**Hand-over note: hinge assembly cell**

A furniture-fittings maker fits dampers into hinges by hand and can't keep up with the machine that supplies the hinge bodies. They want one guarded automatic cell that greases, assembles, tests and sorts. We are a small special-machine builder and would make this one to order: one a year at most. We have two fitters, and one machine can't pay for moulds, patterns or press tools.

**The work**
- Hinge: 48 x 18 x 22 mm, 0.1 kg, two pockets 24 mm apart. Arrives on a belt line 1200 mm above the floor.
- Damper: 12 mm stem 15 long, 18 mm head 8 high, 4 mm plunger 6 long. Comes loose in boxes.
- 0.05 mL of grease in each pocket. Each damper takes 400 N to seat.
- Each plunger is then pushed in (up to 30 N) and its force recorded. Grease squeezed out at assembly must not foul the place where hinges are tested.
- Failed hinges are kept apart, with room for 40.

**Targets**
- 40 hinges a minute, the rate of the supplying machine.
- Loading from the belt: 160 mm reach, 0.2 kg payload, 100 N along the reach.
- One operator: dampers tipped in no more than once an hour, no grease refill within an eight-hour shift.
- Floor space 3.2 m across by 3.9 m deep, everything included. Roof beams at 4.6 m. Mass under 2.1 t.
- Clearing a jam must not need the hinge line moved.
- Supply: 400 V, 16 A, with 2.5 kW set aside for us; air at 6 bar.
- Guard openings to ISO 13857, stopping distances to ISO 13855.

**Price**

They will sign at about €240,000 installed. That leaves little for bought axes, so please keep their number down.

The designer's answer:

## What 1.5 seconds must hold

Forty a minute is 1.5 s a hinge. Each hinge needs loading, two dampers, a presence check, pressing, testing and unloading, so the work must run in parallel.

| Choice | Option | Result |
|---|---|---|
| Layout | One robot | Four handlings in 1.5 s leave 0.38 s each; too slow |
| | Pallets in a line | Eight stations at 233 mm pitch take 1.7 m. With 1.1 m of infeed belt and 0.3 m of cabinet, that leaves 0.1 m of the 3.2 m for end turns |
| | **Eight-stop dial, 680 mm** | Chosen |
| Placing | Five servo slides | Five motors and amplifiers; against the price |
| | Five air slides | 160 mm in 0.25 s averages 0.64 m/s into end stops, with nothing to keep them in step |
| | **One servo crank, five links** | Chosen |
| Damper supply | One bowl at 60 a minute | 80 needed |
| | **Two bowls** | 40 needed from each |

Greasing happens in the queue on the infeed belt, where twin needles dip into the third hinge. This takes no dial stop.

The dial has two rows of nests, at radius 305 for assembly and 225 for testing. A transfer arm moves each hinge inward after pressing, so squeezed-out grease stays in the outer nests. The price is eight more nests and a fifth arm. In return, the tester can hang from the tower.

## Turning the dial and holding it still

The 20 mm aluminium dial and its loaded nests come to about 1.8 kg m². A modified-sine index of 45° in 0.55 s peaks at 5.53 × 0.785 / 0.55² = 14.4 rad/s², or 26 N m. I design for 33 N m to cover friction, and set the overload clutch to 65 N m.

The bought globoidal indexer is rated at 440 N m. At its steepest the cam moves the dial 0.29° per degree, so 33 N m asks about 10 N m of the camshaft. The 250 W motor and 20:1 worm reducer give 21 N m.

The indexer is hollow. A fixed steel post, 70 mm outside and 34 mm inside, rises through its 74 mm bore and carries the tower. No outer columns stand in the arms' way. Even if it took the crank's full rated 28 N m, the post would twist 28 000 × 536 / (79 000 × 2.23e6) = 8.5e-5 rad, about 0.04 mm at the furthest pick point.

## Five arms from one crank

A 150 mm crank and 200 mm links give 160 mm of reach in 56° of swing. The transfer has half of each length and moves 80 mm, the distance between the rows.

- **Moving:** four long arms of about 1.8 kg at a 195 mm lever make 0.27 kg m². A modified-trapezoid swing peaks at 4.89 × 0.977 / 0.25² = 76 rad/s², which takes 21 N m before the transfer arm, rotor inertia and friction.
- **Pushing:** 100 N on one arm at the greatest lever, 195 mm, takes 19.5 N m.
- **Available:** 28 N m rated and 80 N m peak. The amplifier trips at 45 N m, so both loads together, 40.5 N m, leave 4.5 N m for the transfer arm, rotor inertia and friction.

The arms ride on size 15 miniature rails. Two sleeved stops limit the crank. A ground shim at each head sets its reach without moving the others.

Lifts, escapements, nozzle, ram and tester are ten short strokes, and they run on air. Ten more electric axes at 100 W would add 1 kW, when only 0.6 kW of the power budget is free.

For grip, lifting 0.2 kg through 50 mm in 0.12 s takes 0.2 × (14 + 9.8) = 4.8 N. Two faces at 20 N and 0.15 friction hold 6 N. The damper fingers also have 120° grooves that centre the head.

## Pressing without bending the dial

Two dampers need 800 N. A 50 mm cylinder at 4.6 bar gives 1963 × 0.46 = 903 N. On an unsupported dial that force would tilt the output bearing with 903 × 0.305 = 275 N m. A fixed anvil therefore stands 0.05 mm under the dial, and the ram's own column closes the force loop. The dial's run-out must be measured first, and the gap set where it runs lowest.

At full line pressure, 1178 N acts 81 mm from the column's centre. Past the sensor holes that is 95 400 / 35 800 = 2.7 MPa of bending plus 0.3 MPa of tension, so stiffness sets the 50 x 110 section. The punch bears on the heads and has holes over the plungers.

## Keeping hands out and hinges moving

A hinged right-hand door would strike the infeed belt, so both doors lift. The left pane alone weighs 15.3 kg, which calls for spring balancers. Spring bolts hold a raised door. The right door is notched over the belt, and fixed panes fill the notch.

At the exit, a plough turns each hinge lengthwise to leave by a 40 x 40 gate.

## Materials and making

With one machine to build, everything we make is cut from stock, except the printed belt guards.

| Pieces | Material | Process and what it asks |
|---|---|---|
| Base, feeder stand | S235 tube, 80 mm | Sawn, welded; the base's ten deck seats faced afterwards to one plane |
| Deck, 24 mm | S235 | Laser cut, ground both sides |
| Riser, centre post | S235 | Cut, ground parallel, reamed for dowels |
| Dial, tool plate, crown | 6061, 20 mm | Routed from tooling plate |
| Arms, links, spider, heads | 6061 | Milled; simple prismatic shapes |
| Crank shaft; pivots | C45; 42CrMo4 | Turned |
| Nests | O1 | Milled, hardened; dowel holes ground so any nest fits any place |
| Fingers; shuttles | O1 | Laser cut; sawn and milled; hardened |
| Punch, probes, anvil | 42CrMo4 | Turned or milled, working faces hardened |
| Station columns | 6061 flat bar | Sawn, ends milled |
| Feed tracks | 6061 | Milled, hard anodised |
| Guard; panes | 6063 profile; 8 mm polycarbonate | Sawn and tapped; routed |
| Hoppers; cabinet; bin and cabinet panel | 304; DC01; 5052 | Laser cut, folded, welded |
| Door sliders, hinge guides | Acetal | Laser cut |
| Belt guards | PETG | Printed |

A self-supporting 50 mm deck would weigh 824 kg instead of 396 kg and take an estimated 1.8 t past the 2.1 t limit. Welded beams carry the 24 mm plate.

Indexer, clutch, servo, cylinders, grippers, rails, tooled bowls, grease pump and switchgear are bought.

## Leads, assembly and service

The servo lead, main air hose and earth run up the post. A conduit arches over to the tower for power and bus. Eight valve islands hang under the crown, and hoses loop out far enough for full reach and lift.

Build order:
1. Base and deck.
2. Riser and post, then the indexer lowered over them.
3. Station columns, dial and tower.
4. Belts, remaining stations and feeders.
5. Guard, doors and roof.
6. Cabinet, screen and bin.

One escapement goes in before the index motor, which hides its foot. For service, the crown lifts off with the crank shaft, and each door slider changes by one screw. One aluminium panel of 6 kg closes the cabinet and lifts off after ten screws and the nut of its earth lead. A hinged door would need 1.4 m of free aisle, which makes 2.86 + 1.4 = 4.3 m across against 3.2 m.

## Check against the brief

| Target | Verdict |
|---|---|
| 40 a minute | To be tested. Index 0.55, four lifts 0.48, two grips 0.10 and draw-in 0.25 make 1.38 s; only 0.12 s is left for valve delays, 0.02 s for each of six air strokes, to be checked against the valves' data first |
| Loading: 160 mm, 0.2 kg, 100 N | Reach met; push met at the arm's slide at steady speed, 19.5 of 28 N m; push at full acceleration to be worked out with the rotor inertia, then tested; grip at the lifts' end stops to be tested |
| Seating, 400 N each | Met: 450 N each before friction, and the regulator can raise it to 589 N at 6 bar |
| Grease dose | Met: 0.05 mL a needle |
| Plunger test, 30 N each | Met: 60 N of 90 N; a load cell for each |
| Clean test place | Separate nests; carry-over on the hinge to be tested |
| 40 rejects | Room met: emptied at 50, 9 kg with the bin before the dampers' weight; the air jet that blows failed hinges into it is to be tested |
| Dampers hourly | About 80 min from 25 L hoppers, if half the volume is air; to be tested. Their rims stand 1.76 and 1.82 m up, and a step for tipping isn't in the model yet |
| Grease for a shift | Met: 4000 / (0.9 × 0.1 × 43) = 1030 min, 17 h |
| 3.2 x 3.9 m, 4.6 m high | Met: 2.86 x 3.46 m, 4.16 m to the top of the supply lead; the cabinet's panel lifts off and swings into no aisle |
| Under 2.1 t | The drawn pieces and bought units add up to about 1.8 t; to be weighed |
| Belt line at 1200 mm | Met: both belts' tops are drawn at 1200 mm |
| Jam clearing | Met: the right door's lower edge rises to 1975 mm, clear of the belt at 1200 mm |
| 400 V 16 A, 2.5 kW | Ratings add to 1.9 kW without the service socket; losses to be measured |
| 6 bar air | Met: the ram needs 4.6 bar, and the other cylinders are rated at 6 bar |
| ISO 13857 | Gates met: 40 mm square needs 200 mm, and the dial is about 218 mm from the nearest opening. Reaching over met: panes and doors rise to 2.2 m, where the standard asks no distance to arms below 1.8 m; a guard of 2.16 m would be too low to rule it out |
| ISO 13855 | To be tested: the door switch is surely off only at a 20 mm gap, which adds 120 mm. The dial, estimated to stop in 0.14 s, needs 1600 × 0.14 + 120 = 344 of its 370 mm; the nearest arm, estimated at 0.10 s, 280 of about 300 mm. If stops measured with switch and relay take longer, the doors need guard locking |
| €240,000 | Not costed; bought units and the two fitters' hours must be added up before release. The shared crank, stock sections and lack of special tooling serve it |

Weak spots:
- One jammed arm stops all five.
- The anvil's height relies on friction under two M8 screws: about 2 × 16 × 0.15 = 4.8 kN against 1178 N.
- A hinge with an unseated damper clears the exit gate by only 1 mm. If one catches in trials, the ram's sensors must halt the dial on it.
- A fitter at the open cabinet stands outside the cell's floor space: 2.86 m of the 3.2 m is taken, which leaves 0.34 m. This stays open: we must ask the buyer whether the aisle may be used for service.

design.py (build123d, millimetres) builds the pieces and their assembly, and ends with product, the parts list, where each made piece names the folder of its shop programs. Its other words: bodies: what moves as one, the first standing still; joins: how the copies of a body hold; joints: a tree, each at 0 in the pose drawn; stops: copies that meet at the end of a range; loops: pins that close a linkage; couples: gears, screws, belts and cables; followers: pushed along until they touch; cables: drawn only; order: each copy with the way it comes from, and how far; show: about six seconds of the product at work; pushed: stays until it is moved on; yearly: how many are made in a year; spec: the ratings, loads, sizes and flows of such a product; drives: what moves each axis; tools: tool points with their payload; tolerances: datums, sizes and fits that matter, by piece. Part 1 of 6:

FILE: design.py
"""Hinge assembly cell: an eight-stop dial with five crank-driven placers, two bowl feeders and two belts."""
import math
from collections import defaultdict
from contextlib import contextmanager
from functools import cache, wraps

from build123d import *


X, Y, Z = Vector(1, 0, 0), Vector(0, 1, 0), Vector(0, 0, 1)
BOTH = (-1, 1)
PITCH = {3: 0.5, 4: 0.7, 5: 0.8, 6: 1, 8: 1.25, 10: 1.5, 12: 1.75, 20: 2.5}  # ISO 261 coarse
CLEAR = {3: 3.4, 4: 4.5, 5: 5.5, 6: 6.6, 8: 9, 10: 11, 12: 13.5}  # ISO 273 medium
HEAD_ROOM = {3: 6.5, 4: 8, 5: 10, 6: 11, 8: 15}  # counterbores for ISO 4762
LEAD_IN = 0.5
BEARING_GRIP, DOWEL_GRIP, BUSH_GRIP, RUBBER_GRIP = 0.02, 0.02, 0.04, 0.5  # interference: ISO 286 N7, P7 and s7; cable bushes
DOWEL_SLIDE = 0.5  # each way, for a dowel that only clocks its piece
CLINCH_HOLE = 5.4  # self-clinching nut M4
SINK = 2.25  # countersink over thread diameter, ISO 10642

# Base
BASE_W, BASE_D, DECK_Z, DECK_T = 1500, 1400, 850, 24  # deck and riser are ground from 25 plate
TUBE, TUBE_WALL, TOP_RAIL_WALL, TUBE_R, SHEET = 80, 6, 8, 10, 2
DECK_SEAT, DECK_SEAT_T = 50, 13
FRAME_Z, FRAME_TOP, PAD_T = 55, DECK_Z - DECK_T - DECK_SEAT_T, 20
LEG_X, LEG_Y = (BASE_W - TUBE) / 2, (BASE_D - TUBE) / 2
BEAM_X, BEAM_SCREW_Y, DECK_SCREW_X = (-200, 240), (-340, 0), (-560, 0, 560)
DECK_SCREWS = [Vector(x, s * LEG_Y) for s in BOTH for x in DECK_SCREW_X] + [Vector(x, y) for x in BEAM_X for y in BEAM_SCREW_Y]
COVER_Z, COVER_SCREW_Z = (75, 822), (112, 450, 788)
HANDLE_Y, HANDLE_Z, HANDLE_SPAN, HANDLE_OUT = (-600, 280), 660, 100, 70
GROMMETS, GROMMET_D = [(-520, -570), (-120, -560), (-110, 400), (630, -250)], 60
DECK_EARTHS, TABLE_EARTH = [Vector(-220, y) for y in (480, 520, 560)], Vector(-220, 830)

# Guard: profile 40, slot 8, core for M8
PROFILE, SLOT, LIP, SLOT_DEEP, SLOT_WIDE, CORE_D = 40, 8.5, 4.3, 12.2, 20, 6.8
HALF, JOINT_HOLE, JOINT_SUNK, CORE_THREAD = PROFILE / 2, 8.4, 12.5, 24
POST_X, POST_Y = BASE_W / 2 - HALF, BASE_D / 2 - HALF
IN_X, IN_Y = POST_X - HALF, POST_Y - HALF
SILL_Z, HIGH_SILL_Z, MID_Z, TOP_Z = DECK_Z + HALF, DECK_Z + 3 * HALF, 2190, 3340  # every pane and door reaches 2200, so that no hand gets over to the arms (ISO 13857)
BEAM_RAIL_X, BACK_POST_X, STUB_X, MULLION_X = 680, 420, -640, 40
SEAM_Z, REAR_SILL_END, REAR_SILL_SCREWS = 1117, 300, (-640, -220, 240)  # the back panes meet on a rail under the feed tracks
BEAM_TIE_Y = (-480, -340)
PORTAL_X, PORTAL_Z, DOOR_POST_Y = (270, 570), 1315, -520
ROOF_Y, ROOF_TIE_Y = 450, {-1: 55, 1: -120}
MAST_Y, MAST_GAP, JIB_Z, JIB_L = {-1: -40, 1: 150}, 125, 3620, 220
MAST_TOP, STUB_MAST_TOP = 3740, JIB_Z + HALF
TALL_MAST_TOP, BOOM_T, BOOM_GLANDS = 3950, 6, [Vector(155, -210), Vector(0, MAST_GAP + 46)]
PANE_T, PANE_IN, PANE_NOTCH, PANE_R, PANE_HOLE, PANE_FOOT, WASHER_T = 8, 10.5, 20, 5, 8, DECK_Z + 4, 1.6
LEAD_HOLE, STOP_LEAD_HOLE, STOCK_LEAD_HOLE, LEAD_HOLE_D = (-520, 980), (-170, 1330), (270, 1810), 30
BUFFER_T, BUFFER_Y, DOOR_H, DOOR_Y, DOOR_RAISED = 10, (-440, -240), 1330, 636, 1075
DOOR_Z, DOOR_IN = DECK_Z + PROFILE + BUFFER_T, DOOR_Y - HALF
NEAR_IN = DOOR_POST_Y + POST_Y - DOOR_IN  # the near edge of the right door's opening
DOOR_TRAVEL = TOP_Z - HALF - BUFFER_T - DOOR_H - DOOR_Z
TRANSOM_Z, STEP_Z, JAMB_Y, STEP_POST_Y, STEP_LEG_Y = 500, 310, -90, 175, 335  # on the right door
SLIDER_T, SLIDER_TONGUE, SLIDER_THREAD, PULL_Y = 8, (8.1, 35.5), 14, (60, 220)
CATCH_BOLT, CATCH_STROKE, CATCH_DEEP = 14, 12, 44
CATCH_Z = DOOR_Z + DOOR_RAISED - SLIDER_T - 2 - CATCH_BOLT / 2
ROPE_X, DRUM_R, BALANCER_Z, HANGER_HOLES, STRAP_T, ROPE_STUD_L = 670, 50, 3500, 150, 6, 45
STRAP_SCREWS = [Y * y for y in (-40, 0, 40)]

# Dial and indexer
DIAL_X, DIAL_Y, DIAL_D, DIAL_Z, DIAL_T = 20, -220, 680, 1165, 20
STOPS, OUTER_R, INNER_R, LINE_Z = 8, 305, 225, 1200
INDEX = 360 / STOPS
STATION = {name: k * INDEX for k, name in enumerate(("unload", "load", "first damper", "second damper", "check", "ram", "transfer", "tester"))}
NEST, NEST_TURN, NEST_DEEP, NEST_PLAY, ROOT_R = (60, 44, 25), -45, 10, 0.1, 0.5
NEST_DOWELS, DOWEL_D, DOWEL_L = [(-18, -15.5), (18, 15.5)], 6, 20
NEST_POSITION = 0.01  # the zone of each ground dowel hole
SMALL_DOWEL, LARGE_DOWEL = (4, 20), (8, 24)  # diameter, length
RISER_DOWELS, INDEXER_DOWELS = [(-125, 150), (125, -60)], [(-125, -60), (125, 150)]
RISER_T, RISER_SCREWS = DECK_T, [(x, y) for x in (-70, 70) for y in (-110, 200)]
INDEXER_SCREWS = [(x, y) for x in (-122, 122) for y in (-105, 195)]
CAM_HEIGHT, CAM_Y, CAM_D, CAM_L, CAM_SHAFT, CAM_PERIOD, CAM_BOX = 110, 130, 140, 84, 25, 270, 75
CAM_Z = DECK_Z + RISER_T + CAM_HEIGHT
FOLLOWER_D, FOLLOWER_IN, FOLLOWER_OUT = 22, 70, 87  # follower circle 157
# For CAM_LOCK degrees each way from mid dwell, where the motor stops, two followers pinch the rib and hold the dial within 30 arc seconds,
# 0.04 at the nests. Beyond that the flanks are drawn relieved
CAM_PLAY, CAM_RELIEF, CAM_LOCK = 0.01, 0.3, 30
FLANGE_TOP, FLANGE_D, PILOT_D, BORE_D, FLANGE_PCD, DIAL_PCD = 125, 200, 100, 74, 174, 136
CLUTCH_H = DIAL_Z - CAM_Z - FLANGE_TOP
REDUCER_X, WORM_X, WORM_Z, WORM_RATIO, MOTOR_FACE = -106, -195, 50, 20, 84
REDUCER_SCREWS = [(y, z) for y in (-68, 68) for z in (-60, -18)]
MOTOR_PCD, MOTOR_SPIGOT, MOTOR_SHAFT = 85, 70, 14  # IEC 71 B14
POST_D, POST_BORE, POST_PCD, POST_INLET, POST_WINDOW, POST_WINDOW_Z = 70, 34, 52, 28, 25, 1330
TRIP_SCREWS, TRIP_Z, CAM_BOX_TOP = [(x, 150) for x in (-10, 10)], 71, 88
CLUTCH_NECK, CLUTCH_PLATE_D, CLUTCH_PLATE_T = 148, 158, 3

# The work: a hinge body of 0.1 kg with two pockets. A damper drops into its greased pocket until it stands proud,
# is pressed home on its head with 450 N (900 N for the pair), and is tested by pushing its plunger in.
HINGE, DAMPER_X, DAMPER_PROUD = (48, 18, 22), 12, 3
DAMPER_STEM, DAMPER_HEAD, PLUNGER = (12, 15), (18, 8), (4, 6)  # diameter, length
HINGE_TOP = LINE_Z + HINGE[2]
SEATED_TOP = HINGE_TOP + DAMPER_HEAD[1]

# Tower
TOOL_Z, TOOL_D, CROWN_Z, CROWN_D, PLATE_T = 1410, 540, 1628, 520, 20
TOOL_TOP = TOOL_Z + PLATE_T
PILLAR_D, PILLAR_PCD, NOTCH_W, CROWN_EARTH_R = 25, 480, 100, 190
PILLAR_SPIGOT, RAM_FLAT_R = (14, 8), 262
REACH, LIFT, JAW, PINION_R = 160, 50, 5, 2.5
CRANK_R, LINK_L, PIVOT_R, LINK_T, SPIDER_T = 150, 200, 175, 10, 12  # the transfer has half of each length
PIVOT_D, PIVOT_L, PIVOT_HEAD, BUSH_D, LOW_SPACER = 10, 10.5, 2.5, 14, 12
HIGH_SPACER = LOW_SPACER + PIVOT_L + SPIDER_T
RAIL_W, RAIL_H, RAIL_PITCH, RAIL_END, CARRIAGE_H, CARRIAGE_HOLES = 15, 10, 40, 15, 16, 25  # miniature rail 15, long carriage
RAIL_SPARE, ARM_W, ARM_H, ARM_TAIL, LONG_ARM, SHORT_ARM = 35, 40, 20, 22, 230, 150
CARRIAGE_W, ARM_SHOULDER, ARM_RELIEF, RAIL_PIN_PROUD = 32, 3, 0.5, 3
ARM_Z = TOOL_TOP + CARRIAGE_H
SPIDER_Z = ARM_Z + ARM_H + LOW_SPACER + PIVOT_L
SPIDER_PCD, SPIGOT_D, SHAFT_END_D, SHAFT_TOP, KEY_Z, KEY, KEY_DEEP = 68, 20, 20, 1760, 1705, (6, 6, 40), 3.5  # DIN 6885
SHAFT_FLANGE_D, ACCESS_D, GEARBOX_PILOT = 82, 12, 4
CRANK_FLOAT = 0.5  # of its bearing's outer ring, each way: the gearbox alone sets the shaft's height
CRANK_STOP_R, CRANK_OVERRUN, STOP_SLEEVE = 135, 0.5, (20, 14, 15)  # degrees past each end; the sleeve's diameter, bore and length
GEARBOX_HOLES, VALVE_R, VALVE_H, VALVE_HOLES, JUNCTION_R = 124, 190, 50, 50, 135
# placer: radius of its head when drawn in, arm, share of the full reach, link above the spider, offset along the hinge
PLACERS = {"unload": (INNER_R, LONG_ARM, 1, False, 0), "load": (OUTER_R, LONG_ARM, 1, True, 0),
           "first damper": (OUTER_R, LONG_ARM, 1, False, DAMPER_X), "second damper": (OUTER_R, LONG_ARM, 1, True, -DAMPER_X),
           "transfer": (INNER_R, SHORT_ARM, 0.5, False, 0)}

# Stations
# guided cylinders: thickness, width, length less stroke, end plate, half the hole spacing, screw size
SMALL, LARGE = (32, 64, 46, 8, 25, 5), (64, 148, 72, 16, 62, 8)
CYLINDER_ROWS, CYLINDER_GAP = (14, 38), 2
HEAD_T, HEAD_H, HEAD_SCREW_Y, HEAD_DOWEL_Y, SHIM_T = 12, 100, 7, 15, 1.8
ADAPTER_T, TOOL_HOLES, TOOL_DOWELS = 12, 24, [Vector(18, 7), Vector(-18, -7)]
HEAD_BACK, LIFT_Z = SMALL[0] / 2 + HEAD_T, ARM_Z + ARM_H - HEAD_H
TOOL_DROP = CYLINDER_GAP + SMALL[3] + ADAPTER_T
JAW_SPARE, RAM_SPARE, PLUNGER_SPARE = 2, 2, 1  # stroke left when the jaws grip a hinge, the dampers seat and the tester is down
GRIPPER, FINGER_T, FINGER_TOP, FINGER_SCREWS, FINGER_L, SHORT_FINGER_L = (44, 22, 40), 6, 42, (5, 12), 39, 25
JAW_X = HINGE[1] / 2 + JAW - JAW_SPARE
VEE_ANGLE, VEE_DEEP = 120, 3
DAMPER_GRIP = JAW_X + VEE_DEEP - DAMPER_HEAD[0] / 2 / math.sin(math.radians(VEE_ANGLE / 2))  # jaw stroke to a damper's head
FOOT, FOOT_T, FOOT_HOLES, COLUMN, COLUMN_SCREW_Y, COLUMN_R = 120, 15, 90, (40, 70), 20, 361
COLUMN_Z = DECK_Z + FOOT_T
RAM_COLUMN, RAM_TOP, CHECK_TOP, PUNCH_L, ANVIL = (50, 110), 1540, 1250, 50, (80, 70, 40)
ANVIL_GAP = 0.05  # under the dial, which would give 0.2 under the press; set with a feeler in the play of its screws
RAM_FORCE, RAM_PEAK = 900, 1178  # bore 50 at the regulator's 4.6 bar and at 6 bar
PUNCH_RELIEF, PUNCH_DOWEL = (6, 8), Vector(0, 12)  # over each plunger: diameter, depth
RAM_Z = SEATED_TOP - RAM_SPARE + LIFT + PUNCH_L + LARGE[3] + CYLINDER_GAP
NOZZLE_L, NEEDLE_DIP, QUEUE_AHEAD = 59, 8, 2  # the needles dip into the third hinge of the queue on the side belt
GREASE_Z = HINGE_TOP - NEEDLE_DIP + LIFT + NOZZLE_L + TOOL_DROP
OVERHANG = {"grease": 66, "ram": COLUMN_R - OUTER_R}
BLOCK_H, BLOCK_SCREW_Y, SENSOR_D, BEAM_Y = 50, 12, 12, 14
# beams (across, height): a hinge under the needles; each damper there, and each damper home, seen beside its plunger
BEAMS = {"grease": [(BEAM_Y, HINGE_TOP - 6)], "check": [(s * BEAM_Y, SEATED_TOP - 1) for s in BOTH], "ram": [(s * BEAM_Y, SEATED_TOP + 1) for s in BOTH]}
CELL_D, CELL_H, CELL_STUD, PROBE_D, GAUGE_BOX_R = 20, 25, 7, 12, 85
ESCAPE, ESCAPE_Z, SHUTTLE_L, SHUTTLE_W, SHUTTLE_NOSE, SHUTTLE_FRONT = 30, 1194, 52, 70, 14, 6
KEEPER_Y, KEEPER_T, KEEPER_SCREW_Z, SEAT_SENSOR_L = SHUTTLE_FRONT + 0.3, 3, (1135, 1155), 14
ESCAPE_Y = KEEPER_Y - COLUMN[1] / 2
TEST_STROKE, TESTER_Z = ESCAPE, TOOL_TOP - HEAD_H
PROBE_L = TESTER_Z - TOOL_DROP - CELL_H - TEST_STROKE - SEATED_TOP - PLUNGER_SPARE
SEAT_Z = HINGE_TOP + DAMPER_PROUD
TRACK_Z, SPIRAL_Z = SEAT_Z + 0.5, SEAT_Z + 1.5  # a damper steps down at each joint of its way
PUMP_AT, AIR_SET_AT, AIR_Z, UNIT_HOLES = (-580, -330), (-560, 480), DECK_Z + 160, 170
GREASE_SWITCH = Vector(85, 0, 50)  # socket of the pump's low-level switch

# Feeders
STAND_X, STAND_Y, STAND_FOOT_Z, STAND_TIE_Z, STAND_PAD = 800, (900, 1600), 90, 440, 110
TABLE_X, TABLE_Y, TABLE_Z, TABLE_T = 900, (790, 1680), 760, 12
BRACKET_T, BRACKET_SCREW_Y = 4, 820
TRACK, TRACK_KEEL, TRACK_TIP, TRACK_GAP, TRACK_DRIVE = (685, 30, 50), 400, 30, 10, 305
TRACK_SLOT = (DAMPER_STEM[0] + 0.6, DAMPER_STEM[1] + 1)
VIBRATOR_H, VIBRATOR_TOP_HOLES, VIBRATOR_HOLES = 130, 120, 52
BOWL_R, BOWL_Z, BOWL_FLOOR, BOWL_TOP, BOWL_FEET_PCD, BOWL_PCD = 220, 1093, 6, 1340, 300, 476
SPIRAL_W, SPIRAL_PITCH, SPIRAL_BANK, FLOOR_CONE, BOWL_LUG_T = 36, 64, 10, 12, 12
SELECTOR_R, SELECTOR_T, DISCHARGE_L, GATE_GAP = 208, 3, 200, DAMPER_HEAD[1] + 1
QUEUE_EYE_X, QUEUE_SCREW_X, LEVEL_HOLES = TRACK[1] / 2 + 10, 28, 24
HOPPER_L, HOPPER_W, HOPPER_H, HOPPER_KNEE, HOPPER_MOUTH, HOPPER_UP, HOPPER_BACK_T = 256, 320, 350, 120, 100, 190, 5
HOPPERS = [(782, 1160, 1215, 0), (-500, 1520, 1280, 90)]  # x, y, top of the shelf, heading
STOCK_SENSOR, WIPER_ANGLE, WIPER_GAP, WIPER_H = Vector(HOPPER_L / 2, 0, HOPPER_UP + HOPPER_H - 25), 135, 20, 20
LEVEL_CLAMP, LEVEL_EYE = Vector(-50, 4 - HOPPER_W / 2, HOPPER_UP + HOPPER_KNEE + 15), Vector(-430, 55)  # the eye, from the clamp
SHELF_T, HOPPER_COLUMN_X, HOPPER_DRIVE_X, HOPPER_SCREWS = 10, 43, -30, [(158, -110), (158, 110)]
TRAY_W, TRAY_RIM = HOPPER_MOUTH + 44, 66
TRAY_PLATE_X, TRAY_PLATE_T = (-165, 55), 6

# Conveyors: x runs from the tail roller to the driven one
EXIT_X, EXIT_TAIL, EXIT_L, EXIT_W, EXIT_TIES, EXIT_COLUMN, EXIT_LEGS, JET_AT = 455, -170, 1560, 154, 420, 320, 1300, 590
SIDE_TAIL, SIDE_L, SIDE_COLUMN, SIDE_LEGS, GUIDE_BLOCKS, TRACK_SENSOR_AT = 300, 1500, 230, 1230, (150, 362, 968, 1170), 690
BED_T, BELT_T, ROLLER_GAP, BED_SCREW, CONVEYOR_FOOT_Z, LEG_TIE_Z = 6, 2, 4, 130, 30, 150
SLOT_Z = LINE_Z - BELT_T - BED_T - HALF
END_T, END_R, END_L, GUIDE_T, GUIDE_Z = 12, 30, 110, 8, 1203
GUIDE_BLOCK_L, GUIDE_BLOCK_SCREWS = 70, [Vector(x, 0, z) for x in (-26, 26) for z in (-HALF, HALF)]
GUIDE_GROWTH = 2  # a side guide is fixed at its first block and slotted at the others, so that it can grow when warm
ROLLER_FLOAT = 0.5  # at each end
PLOUGH_X, PLOUGH_SCREWS, PLOUGH_LANE, TIMING_SENSOR_AT = (100, 400, 480), (220, 450), -34, 370  # along and across the exit belt
END_HOLES = {1: [(-60, 0), (-95, 0)], 2: [(-78, -HALF), (-78, HALF)]}  # by the number of slots in the rail's side
BELT_CENTRES, PULLEY_D, PULLEY_AT, GEARMOTOR_HOLES = 127.5, 24.3, 18, 58  # HTD 335-5M on 16 teeth
MOTOR_TAKE_UP, FLAT_AT, FLAT_FROM = 3, 4, 29  # slots each way; the flat under a pulley's set screw
TENSION_L, TENSION_SCREW, JACK_OUT, NUT_H = 45, 34, 14, 5.2
GEARMOTOR_AT = (-X * BELT_CENTRES).rotate(Axis.Z, -45)
GUARD_OUTLINE = [(30, -31), (30, 14), (-30, 58), (-30, 157), (-160, 157), (-160, -31)]
GUARD_H, GUARD_WALL, GUARD_SCREWS = 46, 2.4, [(-146, -17), (-146, 143), (-44, 143)]
GUARD_VENTS = range(-10, -70, -10)
BIN_X, BIN_DEEP, BIN_Z, BIN_FRONT, BIN_BACK, BIN_LOW, BIN_STEP_X = (55, 465), 145, 605, 1210, 1305, 1128, 335
BIN_R, BIN_OFF, BIN_SCREW_Z = 20, 8, (1232, 1277)
# The bin weighs 4 kg and hangs by keyholes on two studs in the deck's edge; the knobs only steady it. It is emptied at a count of 50, 5 kg.
BIN_STUDS, BIN_STUD, BIN_LIFT = [Vector(x, -BASE_D / 2, DECK_Z - DECK_T / 2) for x in (130, 390)], (10, 11, 16, 3), 13  # shank and head: diameter, length
BIN_GRIP, BIN_GRIP_Z = (90, 32), 1085

# Controls
CABINET_DEEP, CABINET_L, CABINET_Z, RETURN = 258, 1396, (70, 860), 30
LIP_GAP = 0.5  # for the weld at each end of a lip
GASKET_W, GASKET_T, GASKET_GAP = 20, 5, 3.5  # the panel squeezes its gasket by 30 %
LIP_SCREW_Y, RETURN_SCREW_Z, PANEL_SCREW_IN = 230, (80, 395, 710), (RETURN + SHEET) / 2
ISOLATOR_AT, SOCKET_AT, FAN_AT, FAN_HOLES, FAN_CUTOUT = (-895, 720), (-945, 805), (-879, 190), (196, 180), 160
CABLE_PORT, CABLE_PORT_D, MAINS_AT, VENT_Z, BACKPLATE_T = (-550, 640), 100, (-900, 150), 640, 4
PANEL_HOLE, GLAND_HOLE, SMALL_GLAND_HOLE = 22.5, 32.5, 16.5  # IEC 60947 buttons; glands M32 and M16
BACKPLATE_Y, BACKPLATE_Z, BAR_Y, BAR_T, BAR_SCREW_Z = (-460, 620), (120, 810), (-440, 600), 15, (150, 780)
DIN_Z, DUCT_Z, DIN_L, DIN_MID, DIN_PITCH = (700, 470, 240), (585, 355), 980, 80, 235  # EN 60715 rail 35 x 7.5
DIN_HOLES, DIN_SLIDE = [DIN_PITCH * k for k in range(-2, 3)], 5  # screws in the punched slots of each rail and duct
BOX_X, BOX_W, BOX_DEEP, BOX_Z, BOX_H, BOX_BACK_T, BOX_SCREW_Z = -465, 430, 195, 1367, 385, 5, (40, 345)
SCREEN_Z, BEZEL, SCREEN, SCREEN_CUTOUT, SCREEN_HOLES = 226, (344, 280), (230, 178), (300, 236), (324, 260)
PLUG_AT, EARTH_STUD, LUG_T = Vector(1070, -980, 32), (BAR_Y[1], 190), 0.8
STOP_X, RESET_X, BUTTON_Z = -40, 44, 47
BOX_LUG = 24
REAR_STOP, REAR_STOP_HOLES = Vector(-150, 1620, TABLE_Z), 84
LIGHT_Y, LIGHT_POLE, LIGHT_BASE, LIGHT_D, TIER_H, RING_H, CONTROLLER_Z = -275, 490, 70, 58, 42, 18, 1270
LIGHT_IN = 10  # the pole stands inboard of its foot's screws, clear of the rising door

STEEL, SHEET_STEEL, STAINLESS, TOOL_STEEL = "mild steel S235", "steel DC01", "stainless steel 304", "tool steel O1"
ALUMINIUM, EXTRUDED, SHEET_ALUMINIUM, ACETAL = "aluminium 6061-T6", "aluminium 6063-T6", "aluminium 5052-H32", "acetal (POM)"
GREY, PALE, SATIN, BLACK = "#958f80 paint", "#c4c2ae paint", "#d6d3c4 anodised aluminium", "black anodised aluminium"
GREEN, YELLOW, BLUE = "#067a40 paint", "#f2dc0c paint", "#3550b0 anodised aluminium"

PIECES, HOLES, CONTOURS, FOLDS, DRAWING = {}, defaultdict(list), {}, {}, []


# ---------------------------------------------------------------- parts list and features

def listed(entry):
    """Enters a piece in the parts list under its function's name."""
    def enter(function):
        folder = function.__name__.removeprefix("make_")
        name = folder.replace("_", " ").capitalize()
        PIECES[name] = entry if "bought" in entry else {"folder": folder, **entry}

        @cache
        @wraps(function)
        def build():
            DRAWING.append(name)
            part = function()
            DRAWING.pop()
            return part
        return build
    return enter


def made(material, finish, **more):
    return listed({"material": material, "finish": finish, **more})


def bought(what, material, finish, grams, **more):
    return listed({"bought": what, "material": material, "finish": finish, "grams": grams, **more})


def threads(points, way, d, length, male=False, pitch=None):
    return [{"male": male, "d": d, "pitch": pitch or PITCH[d], "from": Vector(p), "to": Vector(p) + way * length} for p in points]


def polar(r, angle, z=0):
    return Vector(r, 0, z).rotate(Axis.Z, angle)


def circle_of(count, pcd, z=0, start=0):
    return [polar(pcd / 2, start + 360 * k / count, z) for k in range(count)]


def corners(w, h, z=0):
    return [Vector(a * w / 2, b * h / 2, z) for a in BOTH for b in BOTH]


def pair(way, apart, middle=(0, 0, 0)):
    return [Vector(middle) + way * (s * apart / 2) for s in BOTH]


def spot(place, point=(0, 0, 0)):
    return (place * Pos(Vector(point))).position


def facing(point, out, x=None):
    return Plane(Vector(point), x_dir=x, z_dir=out).location


def block(xs, ys, zs, r=0, about=Axis.Z, mode=Mode.ADD):
    """A block between limits; a single size is centred. r rounds the edges that run along one axis."""
    spans = [s if isinstance(s, tuple) else (-s / 2, s / 2) for s in (xs, ys, zs)]
    solid = Solid.make_box(*(abs(b - a) for a, b in spans), Plane(tuple(min(s) for s in spans)))
    add(solid.fillet(r, solid.edges().filter_by(about)) if r else solid, mode=mode)


def pocket(xs, ys, zs, r=0, about=Axis.Z):
    block(xs, ys, zs, r, about, Mode.SUBTRACT)


def boss(points, way, d, length, mode=Mode.ADD):
    with Locations(*[facing(p, way) for p in points]):
        Cylinder(d / 2, length, align=(Align.CENTER, Align.CENTER, Align.MIN), mode=mode)


def bore(points, way, d, length):
    boss(points, way, d, length, Mode.SUBTRACT)


def slots(points, way, along, width, play, depth):
    """Slots in which a screw can be set by play each way."""
    with BuildSketch(*[Plane(facing(p, way, along)) for p in points]) as outlines:
        SlotCenterToCenter(2 * play, width)
    extrude(outlines.sketch, depth, dir=way, mode=Mode.SUBTRACT)


def disc(d, z0, z1, hole=0):
    with BuildSketch(Plane.XY.offset(z0)) as face:
        Circle(d / 2)
        if hole:
            Circle(hole / 2, mode=Mode.SUBTRACT)
    extrude(face.sketch, z1 - z0)


def prism(points, depth, plane=Plane.XY, r=0, mode=Mode.ADD):
    with BuildSketch(plane) as outline:
        Polygon(*points, align=None)
        if r:
            fillet(outline.vertices(), r)
    extrude(outline.sketch, depth, dir=plane.z_dir, mode=mode)


def turned(*contour):
    """Revolves an outside contour of (diameter, z), from the bottom up, about Z."""
    CONTOURS[DRAWING[-1]] = contour
    with BuildSketch(Plane.XZ) as half:
        Polygon((0, contour[0][1]), *[(d / 2, z) for d, z in contour], (0, contour[-1][1]), align=None)
    revolve(half.sketch, Axis.Z)


def folded(outside, depth, plane=Plane.XY, t=SHEET, r=SHEET):
    """Sheet whose outer face follows a line that turns left at each bend."""
    points = [Vector(p) for p in outside]
    FOLDS[DRAWING[-1]] = points, plane, t, r
    normals = [Z.cross(b - a).normalized() for a, b in zip(points, points[1:])]
    inside = [p + (m + n) * (t / (1 + m.dot(n))) for p, m, n in zip(points, normals[:1] + normals, normals + normals[-1:])]
    with BuildSketch(plane) as section:
        Polygon(*points, *inside[::-1], align=None)
        for line, radius in ((inside, r), (points, r + t)):
            fillet([section.vertices().sort_by_distance(p)[0] for p in line[1:-1]], radius)
    extrude(section.sketch, depth, dir=plane.z_dir)


def drill(points, way, d, depth, blind=False, **more):
    """Drilled holes, entered in the piece's hole table; a blind one ends in the drill's point."""
    HOLES[DRAWING[-1]] += [{"at": Vector(p), "way": way, "d": d, "depth": depth, "blind": blind, **more} for p in points]
    bore(points, way, d, depth)
    if blind:
        with Locations(*[facing(Vector(p) + way * depth, way) for p in points]):
            Cone(d / 2, 0, 0.3 * d, align=(Align.CENTER, Align.CENTER, Align.MIN), mode=Mode.SUBTRACT)


def tap(points, way, m, length, blind=False, pitch=None):
    pitch = pitch or PITCH[m]
    drill(points, way, round(m - pitch + 0.01, 1), length + (math.ceil(3 * pitch) if blind else 0), blind, tap=m, pitch=pitch, thread=length)
    bore(points, way, m, length)


def funnel(points, way, d, deep):
    with Locations(*[facing(p, way) for p in points]):
        Cone(d / 2, d / 2 - deep, deep, align=(Align.CENTER, Align.CENTER, Align.MIN), mode=Mode.SUBTRACT)


def ream(points, way, d, depth, blind=False):
    drill(points, way, d, depth, blind, ream=True, mouth=d)
    funnel(points, way, d + 2 * LEAD_IN, 2 * LEAD_IN)


def dowel_seats(points, way, dowel):
    """Blind P7 holes that take half of a dowel's length."""
    ream(points, way, dowel[0] - DOWEL_GRIP, dowel[1] / 2 + 2, blind=True)


def hole_and_slot(points, way, d, depth):
    """A bought unit's seats for two dowels: the second is a slot toward the first, so that it only clocks the unit."""
    first, second = map(Vector, points)
    bore([first], way, d, depth)
    slots([second], way, second - first, d, DOWEL_SLIDE, depth)


def bearing_seat(way, d, width, shoulder, depth, grip=BEARING_GRIP):
    """A bearing seat at the origin, N7 or without grip H7, with its shoulder and lead-in."""
    drill([Vector()], way, shoulder, depth, head=d - grip, sunk=width, seat=True, mouth=d)
    bore([Vector()], way, d - grip, width)
    funnel([Vector()], way, d + 2 * LEAD_IN, 2 * LEAD_IN)


def counterbore(points, way, m, depth, sunk=None, d=None):
    drill(points, way, d or CLEAR[m], depth, head=HEAD_ROOM[m], sunk=sunk or m + 0.5)
    bore(points, way, HEAD_ROOM[m], sunk or m + 0.5)


def countersink(points, way, m, depth):
    drill(points, way, CLEAR[m], depth, sink=SINK * m)
    funnel(points, way, SINK * m, m)


def ring(d, hole, height):
    with BuildPart() as part:
        disc(d, 0, height, hole)
    return part.part


def plate(xs, ys, t, r=0, holes=(), d=0):
    """A flat cut piece with plain holes of one size."""
    with BuildPart() as part:
        block(xs, ys, (0, t), r)
        if holes:
            bore(holes, Z, d, t)
    return part.part


# ---------------------------------------------------------------- where the units stand

DIAL = Pos(DIAL_X, DIAL_Y, 0)


def station(name, r=0, z=0):
    return DIAL * Rot(0, 0, STATION[name]) * Pos(r, 0, z)


def pick_point(name):
    return spot(station(name, OUTER_R + REACH), polar(PLACERS[name][4], NEST_TURN))


def crank_angle(pivot_r):
    """Angle between a rail and its crank pin when the arm's pivot is at this radius."""
    return math.degrees(math.acos((pivot_r ** 2 + CRANK_R ** 2 - LINK_L ** 2) / (2 * pivot_r * CRANK_R)))


CRANK_IN = crank_angle(PIVOT_R)
CRANK_SWING = CRANK_IN - crank_angle(PIVOT_R + REACH)
FEEDS = {"first damper": 1, "second damper": -1}  # the hand of each bowl
TRACK_AT = {n: Pos(pick_point(n) + Vector(-ESCAPE, TRACK_GAP)) * Rot(0, 0, 90) for n in FEEDS}
BOWL_AT = {n: Pos(spot(TRACK_AT[n], (TRACK[0] + 1 + DISCHARGE_L, -hand * SELECTOR_R))) for n, hand in FEEDS.items()}
ESCAPE_X = SHUTTLE_NOSE - ESCAPE - SHUTTLE_L - SMALL[3] - CYLINDER_GAP  # the cylinder's front face, from the pick point
ESCAPE_COLUMN_X = ESCAPE_X - sum(CYLINDER_ROWS) / 2
EXIT = Pos(EXIT_X, EXIT_TAIL, 0) * Rot(0, 0, -90)
SIDE = Pos(SIDE_TAIL, pick_point("load").Y, 0)
COLUMNS = {"check": station("check", COLUMN_R + COLUMN[0] / 2), "ram": station("ram", COLUMN_R + RAM_COLUMN[0] / 2),
           "grease": Pos(pick_point("load") + Vector(QUEUE_AHEAD * HINGE[0], OVERHANG["grease"] + COLUMN[0] / 2)) * Rot(0, 0, 90),
           "exit": EXIT * Pos(EXIT_COLUMN, (EXIT_W + COLUMN[0]) / 2) * Rot(0, 0, 90),
           "side": SIDE * Pos(SIDE_COLUMN, -(PROFILE + COLUMN[0]) / 2) * Rot(0, 0, -90),
           **{f"{n} escapement": Pos(pick_point(n) + Vector(ESCAPE_COLUMN_X, ESCAPE_Y)) for n in FEEDS},
           **{f"{n} track": TRACK_AT[n] * Pos(TRACK_DRIVE, 0) for n in FEEDS}}
HOPPER_AT = [Pos(x, y, 0) * Rot(0, 0, heading) for x, y, _, heading in HOPPERS]
HOPPER_COLUMNS = [at * Pos(HOPPER_COLUMN_X, 0) * Rot(0, 0, 90) for at in HOPPER_AT]
SILL_SCREW_Y, FRONT_SILL_SCREW, SHORT_SILL_SCREW, BACK_SILL_SCREW = (-400, 400), 100, 650, 620
HIGH_SILL_SCREWS = [Vector(FRONT_SILL_SCREW, -POST_Y), Vector(SHORT_SILL_SCREW, -POST_Y), Vector(BACK_SILL_SCREW, POST_Y)]


# ---------------------------------------------------------------- base and feeder stand

def tube(length, plane=Plane.XY, wall=TUBE_WALL):
    with BuildSketch(plane) as section:
        RectangleRounded(TUBE, TUBE, TUBE_R)
        RectangleRounded(TUBE - 2 * wall, TUBE - 2 * wall, TUBE_R - wall, mode=Mode.SUBTRACT)
    extrude(section.sketch, length)


def tube_rail(length, tapped=()):
    with BuildPart() as rail:
        tube(length, Plane.YZ.offset(-length / 2), TOP_RAIL_WALL if tapped else TUBE_WALL)
        if tapped:
            tap([(x, 0, TUBE / 2) for x in tapped], -Z, 8, TOP_RAIL_WALL)
    return rail.part


def foot_pad(size):
    with BuildPart() as pad:
        block(size, size, (0, PAD_T), TUBE_R)
        tap([(0, 0, PAD_T)], -Z, 20, PAD_T)
    return pad.part


@made(STEEL, PALE)
def make_base_leg():
    with BuildPart() as leg:
        tube(FRAME_TOP - FRAME_Z)
        for out in (X, -Y):
            tap([out * (TUBE / 2) + Z * (z - FRAME_Z) for z in COVER_SCREW_Z], -out, 6, TUBE_WALL)
    return leg.part


@made(STEEL, PALE)
def make_base_top_rail():
    return tube_rail(2 * LEG_X - TUBE)


@made(STEEL, PALE)
def make_base_bottom_rail():
    return tube_rail(2 * LEG_X - TUBE)


@made(STEEL, PALE)
def make_base_cross_rail():
    return tube_rail(2 * LEG_Y - TUBE)


@made(STEEL, PALE)
def make_base_pad():
    return foot_pad(TUBE)


@made(STEEL, PALE)
def make_deck_seat():  # all ten are milled to one plane on the welded frame
    with BuildPart() as seat:
        block(DECK_SEAT, DECK_SEAT, (0, DECK_SEAT_T))
        tap([Z * DECK_SEAT_T], -Z, 8, DECK_SEAT_T)
    return seat.part


@made(STEEL, "#aaa596 paint")
def make_deck():
    fixings = [spot(at, p) for at in COLUMNS.values() for p in corners(FOOT_HOLES, FOOT_HOLES)]
    fixings += [spot(DIAL, p) for p in RISER_SCREWS] + pair(Y, UNIT_HOLES, PUMP_AT) + pair(Y, UNIT_HOLES, AIR_SET_AT)
    fixings += [Vector(s * POST_X, y) for s in BOTH for y in SILL_SCREW_Y] + HIGH_SILL_SCREWS + [Vector(x, POST_Y) for x in REAR_SILL_SCREWS]
    with BuildPart() as deck:
        block(BASE_W, BASE_D, (-DECK_T, 0), 3)
        bore(GROMMETS, -Z, GROMMET_D, DECK_T)
        bore([(DIAL_X, DIAL_Y)], -Z, POST_INLET, DECK_T)
        countersink(DECK_SCREWS, -Z, 8, DECK_T)
        ream([spot(DIAL, p) for p in RISER_DOWELS], -Z, LARGE_DOWEL[0] - DOWEL_GRIP, DECK_T)
        tap(fixings, -Z, 8, DECK_T)
        tap(DECK_EARTHS, -Z, 5, 12, blind=True)
        tap([p - Z * DECK_Z for p in BIN_STUDS], Y, 6, 14, blind=True)
    return deck.part


@made(SHEET_STEEL, GREY)
def make_long_cover():
    return plate(BASE_W - 6, COVER_Z, SHEET, 3, [(s * LEG_X, z) for s in BOTH for z in COVER_SCREW_Z], CLEAR[6])


@made(SHEET_STEEL, GREY)
def make_side_cover():
    handles = [p for y in HANDLE_Y for p in pair(Y, HANDLE_SPAN, (y, HANDLE_Z))]
    return plate(BASE_D - 6, COVER_Z, SHEET, 3, [(s * LEG_Y, z) for s in BOTH for z in COVER_SCREW_Z] + handles, CLEAR[6])


@bought("bow handle 10 mm, 100 centres, M6", "stainless steel", "#5a4c38 paint", 130, threads=threads(pair(Y, HANDLE_SPAN), Z, 6, 12))
def make_cover_handle():
    with BuildPart() as handle:
        with BuildLine(Plane.YZ):
            FilletPolyline((-HANDLE_SPAN / 2, 0), (-HANDLE_SPAN / 2, HANDLE_OUT), (HANDLE_SPAN / 2, HANDLE_OUT), (HANDLE_SPAN / 2, 0), radius=18)
        with BuildSketch(Plane((0, -HANDLE_SPAN / 2, 0))):
            Circle(5)
        sweep()
        bore(pair(Y, HANDLE_SPAN), Z, 6, 12)
    return handle.part


def levelling_foot(d, m, top):
    with BuildPart() as foot:
        turned((d, 0), (d, 7), (1.6 * m, 16), (m, 16), (m, top - 1), (m - 2, top))
        prism(circle_of(6, 1.5 * m), 8, Plane.XY.offset(16))
    return foot.part


@bought("levelling foot M20 x 90, base 80, 1500 kg", "steel", "#8a8268 paint", 620, threads=threads([(0, 0, 24)], Z, 20, 90, True))
def make_levelling_foot():
    return levelling_foot(80, 20, 114)


@made(STEEL, PALE)
def make_stand_leg():
    with BuildPart() as leg:
        tube(TABLE_Z - TABLE_T - STAND_FOOT_Z)
    return leg.part


@made(STEEL, PALE)
def make_stand_top_rail():
    return tube_rail(2 * STAND_X - TUBE, DECK_SCREW_X[1:] + (100 - STAND_X,))


@made(STEEL, PALE)
def make_stand_tie():
    return tube_rail(2 * STAND_X - TUBE)


@made(STEEL, PALE)
def make_stand_cross_rail():
    return tube_rail(STAND_Y[1] - STAND_Y[0] - TUBE)


@made(STEEL, PALE)
def make_stand_pad():
    return foot_pad(STAND_PAD)


TABLE_SCREWS = [(x, y) for x in DECK_SCREW_X[1:] + (100 - STAND_X,) for y in STAND_Y]


@made(STEEL, PALE)
def make_feeder_table():
    with BuildPart() as table:
        block(2 * TABLE_X, TABLE_Y, (-TABLE_T, 0), 20)
        bore([spot(at, p) for at in BOWL_AT.values() for p in circle_of(3, BOWL_FEET_PCD, start=30)], -Z, 12, TABLE_T)
        countersink(TABLE_SCREWS, -Z, 8, TABLE_T)
        tap([spot(at, p) for at in HOPPER_COLUMNS for p in corners(FOOT_HOLES, FOOT_HOLES)], -Z, 8, TABLE_T)
        tap(pair(X, 2 * LEG_X, Y * BRACKET_SCREW_Y), -Z, 8, TABLE_T)
        tap([TABLE_EARTH] + pair(X, REAR_STOP_HOLES, REAR_STOP - Z * TABLE_Z), -Z, 5, TABLE_T)
    return table.part


@made(STEEL, PALE)
def make_stand_bracket():  # clamped once the bowls' outlets are set to the tracks
    wall = BASE_D / 2 + SHEET
    with BuildPart() as bracket:
        folded([(wall, 50), (wall, 0), (BRACKET_SCREW_Y + 20, 0)], 60, Plane.YZ.offset(-30), BRACKET_T, 5)
        slots([(0, wall, COVER_SCREW_Z[-1] - TABLE_Z)], Y, Z, CLEAR[6], 4, BRACKET_T)
        bore([(0, BRACKET_SCREW_Y, 0)], Z, 16, BRACKET_T)
    return bracket.part


# ---------------------------------------------------------------- guard

@cache
def profile_section(cells):
    """Slotted section, 40 wide along x and 40 or 80 along y."""
    cores = [0] if cells == 1 else [-HALF, HALF]
    flank = [(0, SLOT / 2), (-LIP, SLOT / 2), (-LIP, SLOT_WIDE / 2), (-7.4, SLOT_WIDE / 2), (-SLOT_DEEP, 5.2)]
    mouths = [Location((s * HALF, y), 90 - 90 * s) for s in BOTH for y in cores] + [Location((0, s * HALF * cells), 90 * s) for s in BOTH]
    with BuildSketch() as section:
        RectangleRounded(PROFILE, PROFILE * cells, 3)
        with Locations(*mouths):
            Polygon(*flank, *[(x, -y) for x, y in flank[::-1]], align=None, mode=Mode.SUBTRACT)
        with Locations(*[(0, y) for y in cores]):
            Circle(CORE_D / 2, mode=Mode.SUBTRACT)
        with GridLocations(PROFILE - 10, PROFILE * cells - 10, 2, 2):
            Rectangle(5, 5, mode=Mode.SUBTRACT)
        if cells == 2:
            Rectangle(PROFILE - 6, 15, mode=Mode.SUBTRACT)
    return section.sketch


def member(along, start, end, joints=(), plain=(), tapped=(True, True), cells=1, thread=CORE_THREAD):
    """A length of profile from its origin. joints are counterbored cross holes and plain ones are not: (place, the side of the screw's head)."""
    plane, length = Plane((0, 0, 0), x_dir=X if along == Z else Z.cross(along), z_dir=along), end - start
    cores = [Vector()] if cells == 1 else pair(Z, PROFILE)
    with BuildPart() as part:
        extrude(plane * profile_section(cells), length, dir=along)
        for place, out in joints:
            deep = PROFILE * (cells if out.Z else 1)
            counterbore([along * (place - start) + out * (deep / 2)], -out, 8, deep, JOINT_SUNK, JOINT_HOLE)
        for place, out, d in plain:
            drill([along * (place - start) + out * HALF], -out, d, PROFILE)
        if tapped[0]:
            tap(cores, along, 8, thread if length > 2 * thread else length)
        if tapped[1]:
            tap([c + along * length for c in cores], -along, 8, thread)
    return part.part


def post(sx, sy, x_joints, top=TOP_Z - HALF):
    holes = [(SILL_Z, Y * sy, JOINT_HOLE), *[(z, X * sx, JOINT_HOLE) for z in x_joints]]
    return member(Z, DECK_Z, top, plain=holes, tapped=(False, top > MID_Z + HALF))


def side_sill(*more):
    return member(Y, -IN_Y, IN_Y, [*[(y, Z) for y in SILL_SCREW_Y], *more])


def top_side_rail(side, *more):
    masts = [(MAST_Y[side] + k * MAST_GAP, -Z) for k in (0, 1)]
    return member(Y, -IN_Y, IN_Y, [(ROOF_Y, X * side), (ROOF_TIE_Y[side], X * side), *masts, *more])


def mast(top):
    return member(Z, TOP_Z + HALF, top, [(JIB_Z, X)], tapped=(True, top == TALL_MAST_TOP))


def door_stile(rails):
    return member(Z, 0, DOOR_H, [(z, Y) for z in rails], thread=SLIDER_THREAD)


@made(EXTRUDED, SATIN)
def make_front_left_post():
    return post(-1, -1, (HIGH_SILL_Z, MID_Z))


@made(EXTRUDED, SATIN)
def make_front_right_post():
    return post(1, -1, (HIGH_SILL_Z, MID_Z), MID_Z + HALF)


@made(EXTRUDED, SATIN)
def make_back_left_post():
    return post(-1, 1, (SEAM_Z - HALF, SEAM_Z + HALF, MID_Z))


@made(EXTRUDED, SATIN)
def make_back_right_post():
    return post(1, 1, (HIGH_SILL_Z, MID_Z))


@made(EXTRUDED, SATIN)
def make_left_sill():
    return side_sill()


@made(EXTRUDED, SATIN)
def make_right_sill():
    return side_sill((DOOR_POST_Y, -Z))


@made(EXTRUDED, SATIN)
def make_front_sill():
    return member(X, -IN_X, PORTAL_X[0] - HALF, [(FRONT_SILL_SCREW, Z)], cells=2)


@made(EXTRUDED, SATIN)
def make_short_sill():
    return member(X, PORTAL_X[1] + HALF, IN_X, [(SHORT_SILL_SCREW, Z)], cells=2)


@made(EXTRUDED, SATIN)
def make_back_sill():
    return member(X, BACK_POST_X + HALF, IN_X, [(BACK_SILL_SCREW, Z)], cells=2)


@made(EXTRUDED, SATIN)
def make_rear_sill():
    return member(X, -IN_X, REAR_SILL_END, [(x, Z) for x in REAR_SILL_SCREWS], tapped=(False, False))


@made(EXTRUDED, SATIN)
def make_seam_rail():
    return member(X, -IN_X, BACK_POST_X - HALF, cells=2)


@made(EXTRUDED, SATIN)
def make_portal_post():
    return member(Z, DECK_Z, PORTAL_Z - HALF, [(SILL_Z, X), (HIGH_SILL_Z, X)], tapped=(False, True))


@made(EXTRUDED, SATIN)
def make_portal_rail():
    return member(X, PORTAL_X[0] - HALF, PORTAL_X[1] + HALF, [(x, Z) for x in PORTAL_X], tapped=(False, False))


@made(EXTRUDED, SATIN)
def make_door_post():
    return member(Z, SILL_Z + HALF, TOP_Z - HALF)


@made(EXTRUDED, SATIN)
def make_front_rail():
    return member(X, -IN_X, IN_X, [(-BEAM_RAIL_X, -Y), (BEAM_RAIL_X, -Y), (MULLION_X, -Z)])


@made(EXTRUDED, SATIN)
def make_back_post():
    return member(Z, DECK_Z, MID_Z + HALF, [(z, -X) for z in (SILL_Z, HIGH_SILL_Z, MID_Z)] + [(SEAM_Z + s * HALF, X) for s in BOTH], tapped=(False, False))


@made(EXTRUDED, SATIN)
def make_back_rail():
    return member(X, BACK_POST_X + HALF, IN_X, [(BEAM_RAIL_X, Y)])


@made(EXTRUDED, SATIN)
def make_back_stub():
    return member(X, -IN_X, STUB_X, [(-BEAM_RAIL_X, Y)], tapped=(True, False))


@made(EXTRUDED, SATIN)
def make_beam_rail():
    return member(Y, -IN_Y, IN_Y, cells=2)


@made(EXTRUDED, SATIN)
def make_mullion():
    return member(Z, MID_Z + HALF, TOP_Z - HALF)


@made(EXTRUDED, SATIN)
def make_top_front_rail():
    return member(X, -IN_X, IN_X, [(MULLION_X, Z), (MULLION_X + HALF, -Y)])


@made(EXTRUDED, SATIN)
def make_top_left_rail():
    return top_side_rail(-1)


@made(EXTRUDED, SATIN)
def make_top_right_rail():
    return top_side_rail(1, (DOOR_POST_Y, Z))


@made(EXTRUDED, SATIN)
def make_roof_cross_rail():
    return member(X, -IN_X, IN_X, [(MULLION_X + HALF, Y)])


@made(EXTRUDED, SATIN)
def make_roof_spine():
    return member(Y, -IN_Y, ROOF_Y - HALF, [(ROOF_TIE_Y[s], X * -s) for s in BOTH])


@made(EXTRUDED, SATIN)
def make_left_roof_tie():
    return member(X, -IN_X, MULLION_X)


@made(EXTRUDED, SATIN)
def make_right_roof_tie():
    return member(X, MULLION_X + PROFILE, IN_X)


@made(EXTRUDED, SATIN)
def make_mast():
    return mast(MAST_TOP)


@made(EXTRUDED, SATIN)
def make_stub_mast():
    return mast(STUB_MAST_TOP)


@made(EXTRUDED, SATIN)
def make_tall_mast():
    return mast(TALL_MAST_TOP)


@made(EXTRUDED, SATIN)
def make_jib():
    return member(X, 0, JIB_L, tapped=(True, False))


@made(EXTRUDED, SATIN)
def make_door_stile():
    return door_stile((HALF, DOOR_H - HALF))


@made(EXTRUDED, SATIN)
def make_near_door_stile():
    return door_stile((HALF, TRANSOM_Z, DOOR_H - HALF))


@made(EXTRUDED, SATIN)
def make_far_door_stile():
    return door_stile((STEP_Z, TRANSOM_Z, DOOR_H - HALF))


@made(EXTRUDED, SATIN)
def make_left_door_rail():
    return member(Y, -DOOR_IN, DOOR_IN)


@made(EXTRUDED, SATIN)
def make_right_door_rail():
    return member(Y, NEAR_IN, DOOR_IN)


@made(EXTRUDED, SATIN)
def make_door_transom():
    return member(Y, NEAR_IN, DOOR_IN, [(JAMB_Y, Z), (STEP_POST_Y, Z)])


@made(EXTRUDED, SATIN)
def make_door_jamb():
    return member(Z, 0, TRANSOM_Z - HALF, [(HALF, Y)], tapped=(False, True))


@made(EXTRUDED, SATIN)
def make_short_door_rail():
    return member(Y, NEAR_IN, JAMB_Y - HALF)


@made(EXTRUDED, SATIN)
def make_step_post():
    return member(Z, STEP_Z - HALF, TRANSOM_Z - HALF, [(STEP_Z, -Y)], tapped=(False, True))


@made(EXTRUDED, SATIN)
def make_step_rail():
    return member(Y, STEP_POST_Y + HALF, DOOR_IN, [(STEP_LEG_Y, Z)])


@made(EXTRUDED, SATIN)
def make_step_leg():
    return member(Z, 0, STEP_Z - HALF, tapped=(False, True))


def pane(us, vs, heads):
    """A pane for an opening; it reaches into the slots all round, with room to grow when warm, and is notched for the screw heads there."""
    return plate((us[0] - PANE_IN, us[1] + PANE_IN), (vs[0] - SLOT_DEEP, vs[1] + PANE_IN), PANE_T, holes=heads, d=PANE_NOTCH)


@made("PC", "clear")
def make_front_pane():
    low, high = HIGH_SILL_Z + HALF, MID_Z - HALF
    with BuildPart() as front:
        add(pane((-IN_X, IN_X), (low, high), [(FRONT_SILL_SCREW, low - SLOT_DEEP), (SHORT_SILL_SCREW, low - SLOT_DEEP), (MULLION_X, high + PANE_IN)]))
        pocket((PORTAL_X[0] - HALF - 2, PORTAL_X[1] + HALF + 2), (DECK_Z, PORTAL_Z + HALF + 2), (0, PANE_T), 5)
        drill([(*LEAD_HOLE, PANE_T), (*STOP_LEAD_HOLE, PANE_T)], -Z, LEAD_HOLE_D, PANE_T)
    return front.part


@made("PC", "clear")
def make_left_door_pane():
    return pane((-DOOR_IN, DOOR_IN), (PROFILE, DOOR_H - PROFILE), [])

@made("PC", "clear")
def make_upper_door_pane():
    heads = [(y, TRANSOM_Z + HALF - SLOT_DEEP) for y in (JAMB_Y, STEP_POST_Y)]
    return pane((NEAR_IN, DOOR_IN), (TRANSOM_Z + HALF, DOOR_H - PROFILE), heads)


@made("PC", "clear")
def make_lower_door_pane():
    return pane((NEAR_IN, JAMB_Y - HALF), (PROFILE, TRANSOM_Z - HALF), [])


@made("PC", "clear")
def make_corner_pane():
    return pane((-IN_Y, DOOR_POST_Y - HALF), (SILL_Z + HALF, MID_Z), [])


# Openings to ISO 13857 table 4: a slot is 20 wide at most (120 to what moves), a gate 40 square (200); the dial is 220 from the nearest
GATE, GATE_X = 40, EXIT_X + PLOUGH_LANE - 6
EXIT_WINDOW_Z, SIDE_WINDOW_Z = (1126, LINE_Z + 6), (1086, HINGE_TOP + 4)
SIDE_Y, PANE_GAP = pick_point("load").Y, 5  # the side belt's panes stand clear of the door
BACK_POSTS_X, BACK_RAIL_SCREWS = (-POST_X, BACK_POST_X, POST_X), (-620, -400, -130, 150)
POST_SCREWS = {"Upper back pane": [(x, z) for x in BACK_POSTS_X for z in (1200, 1480, 1760, 2040)],
               "Lower back pane": [(x, z) for x in BACK_POSTS_X for z in (DECK_Z + 100, SEAM_Z - 60)],
               "Portal pane": [(x, z) for x in PORTAL_X for z in (DECK_Z + 120, PORTAL_Z - PROFILE)],
               "Step pane": [(STEP_LEG_Y, 60), (STEP_LEG_Y, STEP_Z - 60), (STEP_POST_Y, TRANSOM_Z - 70), (DOOR_Y, 60), (DOOR_Y, TRANSOM_Z - 70)]}
RAIL_SCREWS = {"Upper back pane": [(x, SEAM_Z + HALF) for x in BACK_RAIL_SCREWS],
               "Lower back pane": [(x, z) for x in BACK_RAIL_SCREWS for z in (SILL_Z, SEAM_Z - HALF)],
               "Side belt pane": [(y, SILL_Z) for y in (JAMB_Y, 80)], "Far belt pane": [(y, SILL_Z) for y in (140, STEP_LEG_Y)]}
LEAD_NOTCH = (BACK_POST_X - 98, BACK_POST_X - 26), DECK_Z + 30  # for the feeders' leads: its sides and its top; its bush leaves a slot of 20 (ISO 13857)
BLOCK_END_SCREWS = {s: Vector(SIDE_Y + s * (HALF + END_T / 2), SLOT_Z - HALF, PANE_T) for s in BOTH}


def screwed_pane(us, vs):
    block(us, vs, (0, PANE_T), PANE_R)
    drill([(*p, PANE_T) for screws in (POST_SCREWS, RAIL_SCREWS) for p in screws.get(DRAWING[-1], ())], -Z, PANE_HOLE, PANE_T)


@made("PC", "clear")
def make_upper_back_pane():
    with BuildPart() as back:
        screwed_pane(BASE_W, (SEAM_Z + 1, MID_Z + HALF))
        for x in (at.position.X for at in TRACK_AT.values()):  # open below, so that it comes off with the feed tracks in place
            pocket((x - GATE / 2, x + GATE / 2), (DECK_Z, TRACK_Z + 20), (0, PANE_T), PANE_R)
        drill([(*STOCK_LEAD_HOLE, PANE_T)], -Z, LEAD_HOLE_D, PANE_T)
    return back.part


@made("PC", "clear")
def make_lower_back_pane():
    with BuildPart() as back:
        screwed_pane(BASE_W, (PANE_FOOT, SEAM_Z - 1))
        pocket(LEAD_NOTCH[0], (DECK_Z - 10, LEAD_NOTCH[1]), (0, PANE_T), PANE_R)
        drill(pair(X, 2 * POST_X, (0, SILL_Z, PANE_T)), -Z, 18, PANE_T)  # clear of the posts' screws
        drill([(AIR_SET_AT[0], AIR_Z, PANE_T)], -Z, PANEL_HOLE, PANE_T)
    return back.part


@made("PC", "clear")
def make_portal_pane():
    edge, (low, high) = EXIT_X - EXIT_W / 2 - 4, EXIT_WINDOW_Z
    with BuildPart() as portal:
        screwed_pane((PORTAL_X[0] - HALF, PORTAL_X[1] + HALF), (PANE_FOOT, PORTAL_Z + HALF))
        prism([(edge, low), (IN_X, low), (IN_X, high), (GATE_X + GATE, high), (GATE_X + GATE, LINE_Z + GATE), (GATE_X, LINE_Z + GATE), (GATE_X, high), (edge, high)],
              PANE_T, r=PANE_R, mode=Mode.SUBTRACT)
    return portal.part


def belt_pane(s, end):
    """One of two panes that fill the right door's notch. They meet round the side belt, and each is screwed to a guide block."""
    low, high = SIDE_WINDOW_Z
    rail, guide, lane, over = HALF + 1, HALF + END_T + 7, HINGE[1] / 2 + 5, GUIDE_Z + GUIDE_T + 3
    window = [(-HALF, low), (rail, low), (rail, LINE_Z), (guide, LINE_Z), (guide, over), (lane, over), (lane, high), (-HALF, high)]
    with BuildPart() as filler:
        screwed_pane((SIDE_Y + s / 2, end), (PANE_FOOT, DOOR_Z + TRANSOM_Z))
        prism([(SIDE_Y + s * y, z) for y, z in window[::s]], PANE_T, r=PANE_R, mode=Mode.SUBTRACT)
        drill([BLOCK_END_SCREWS[s]], -Z, CLEAR[5], PANE_T)
    return filler.part


@made("PC", "clear")
def make_side_belt_pane():
    return belt_pane(-1, JAMB_Y - HALF)


@made("PC", "clear")
def make_far_belt_pane():
    return belt_pane(1, STEP_LEG_Y + HALF)


@made("PC", "clear")
def make_step_pane():
    with BuildPart() as step:
        screwed_pane((STEP_POST_Y - HALF, DOOR_Y + HALF), (0, TRANSOM_Z - HALF))
    return step.part


@made(STEEL, PALE)
def make_cable_boom():  # its glands carry the hanging supply lead
    (x, y), (_, back) = ((p.X, p.Y) for p in BOOM_GLANDS)
    with BuildPart() as boom:
        prism([(40, back + 35), (-40, back + 35), (-40, -30), (x - 15, y - 45), (x + 45, y - 10), (80, 0)], BOOM_T, r=15)
        bore(BOOM_GLANDS, Z, GLAND_HOLE, BOOM_T)
        bore([(0, 0), (0, MAST_GAP)], Z, CLEAR[8], BOOM_T)
    return boom.part


@made(ACETAL, "white plastic")
def make_door_slider():
    """Caps a stile's end and runs in the post's slot. It is changed in place by its one screw; with all four off, the door comes out sideways."""
    (wide, reach), edge = SLIDER_TONGUE, HALF - 0.5
    half = [(edge, -edge), (edge, edge), (wide / 2, edge), (wide / 2, reach)]
    with BuildPart() as slider:
        prism(half + [(-x, y) for x, y in half[::-1]], SLIDER_T, r=2)
        countersink([Z * SLIDER_T], -Z, 8, SLIDER_T)
    return slider.part
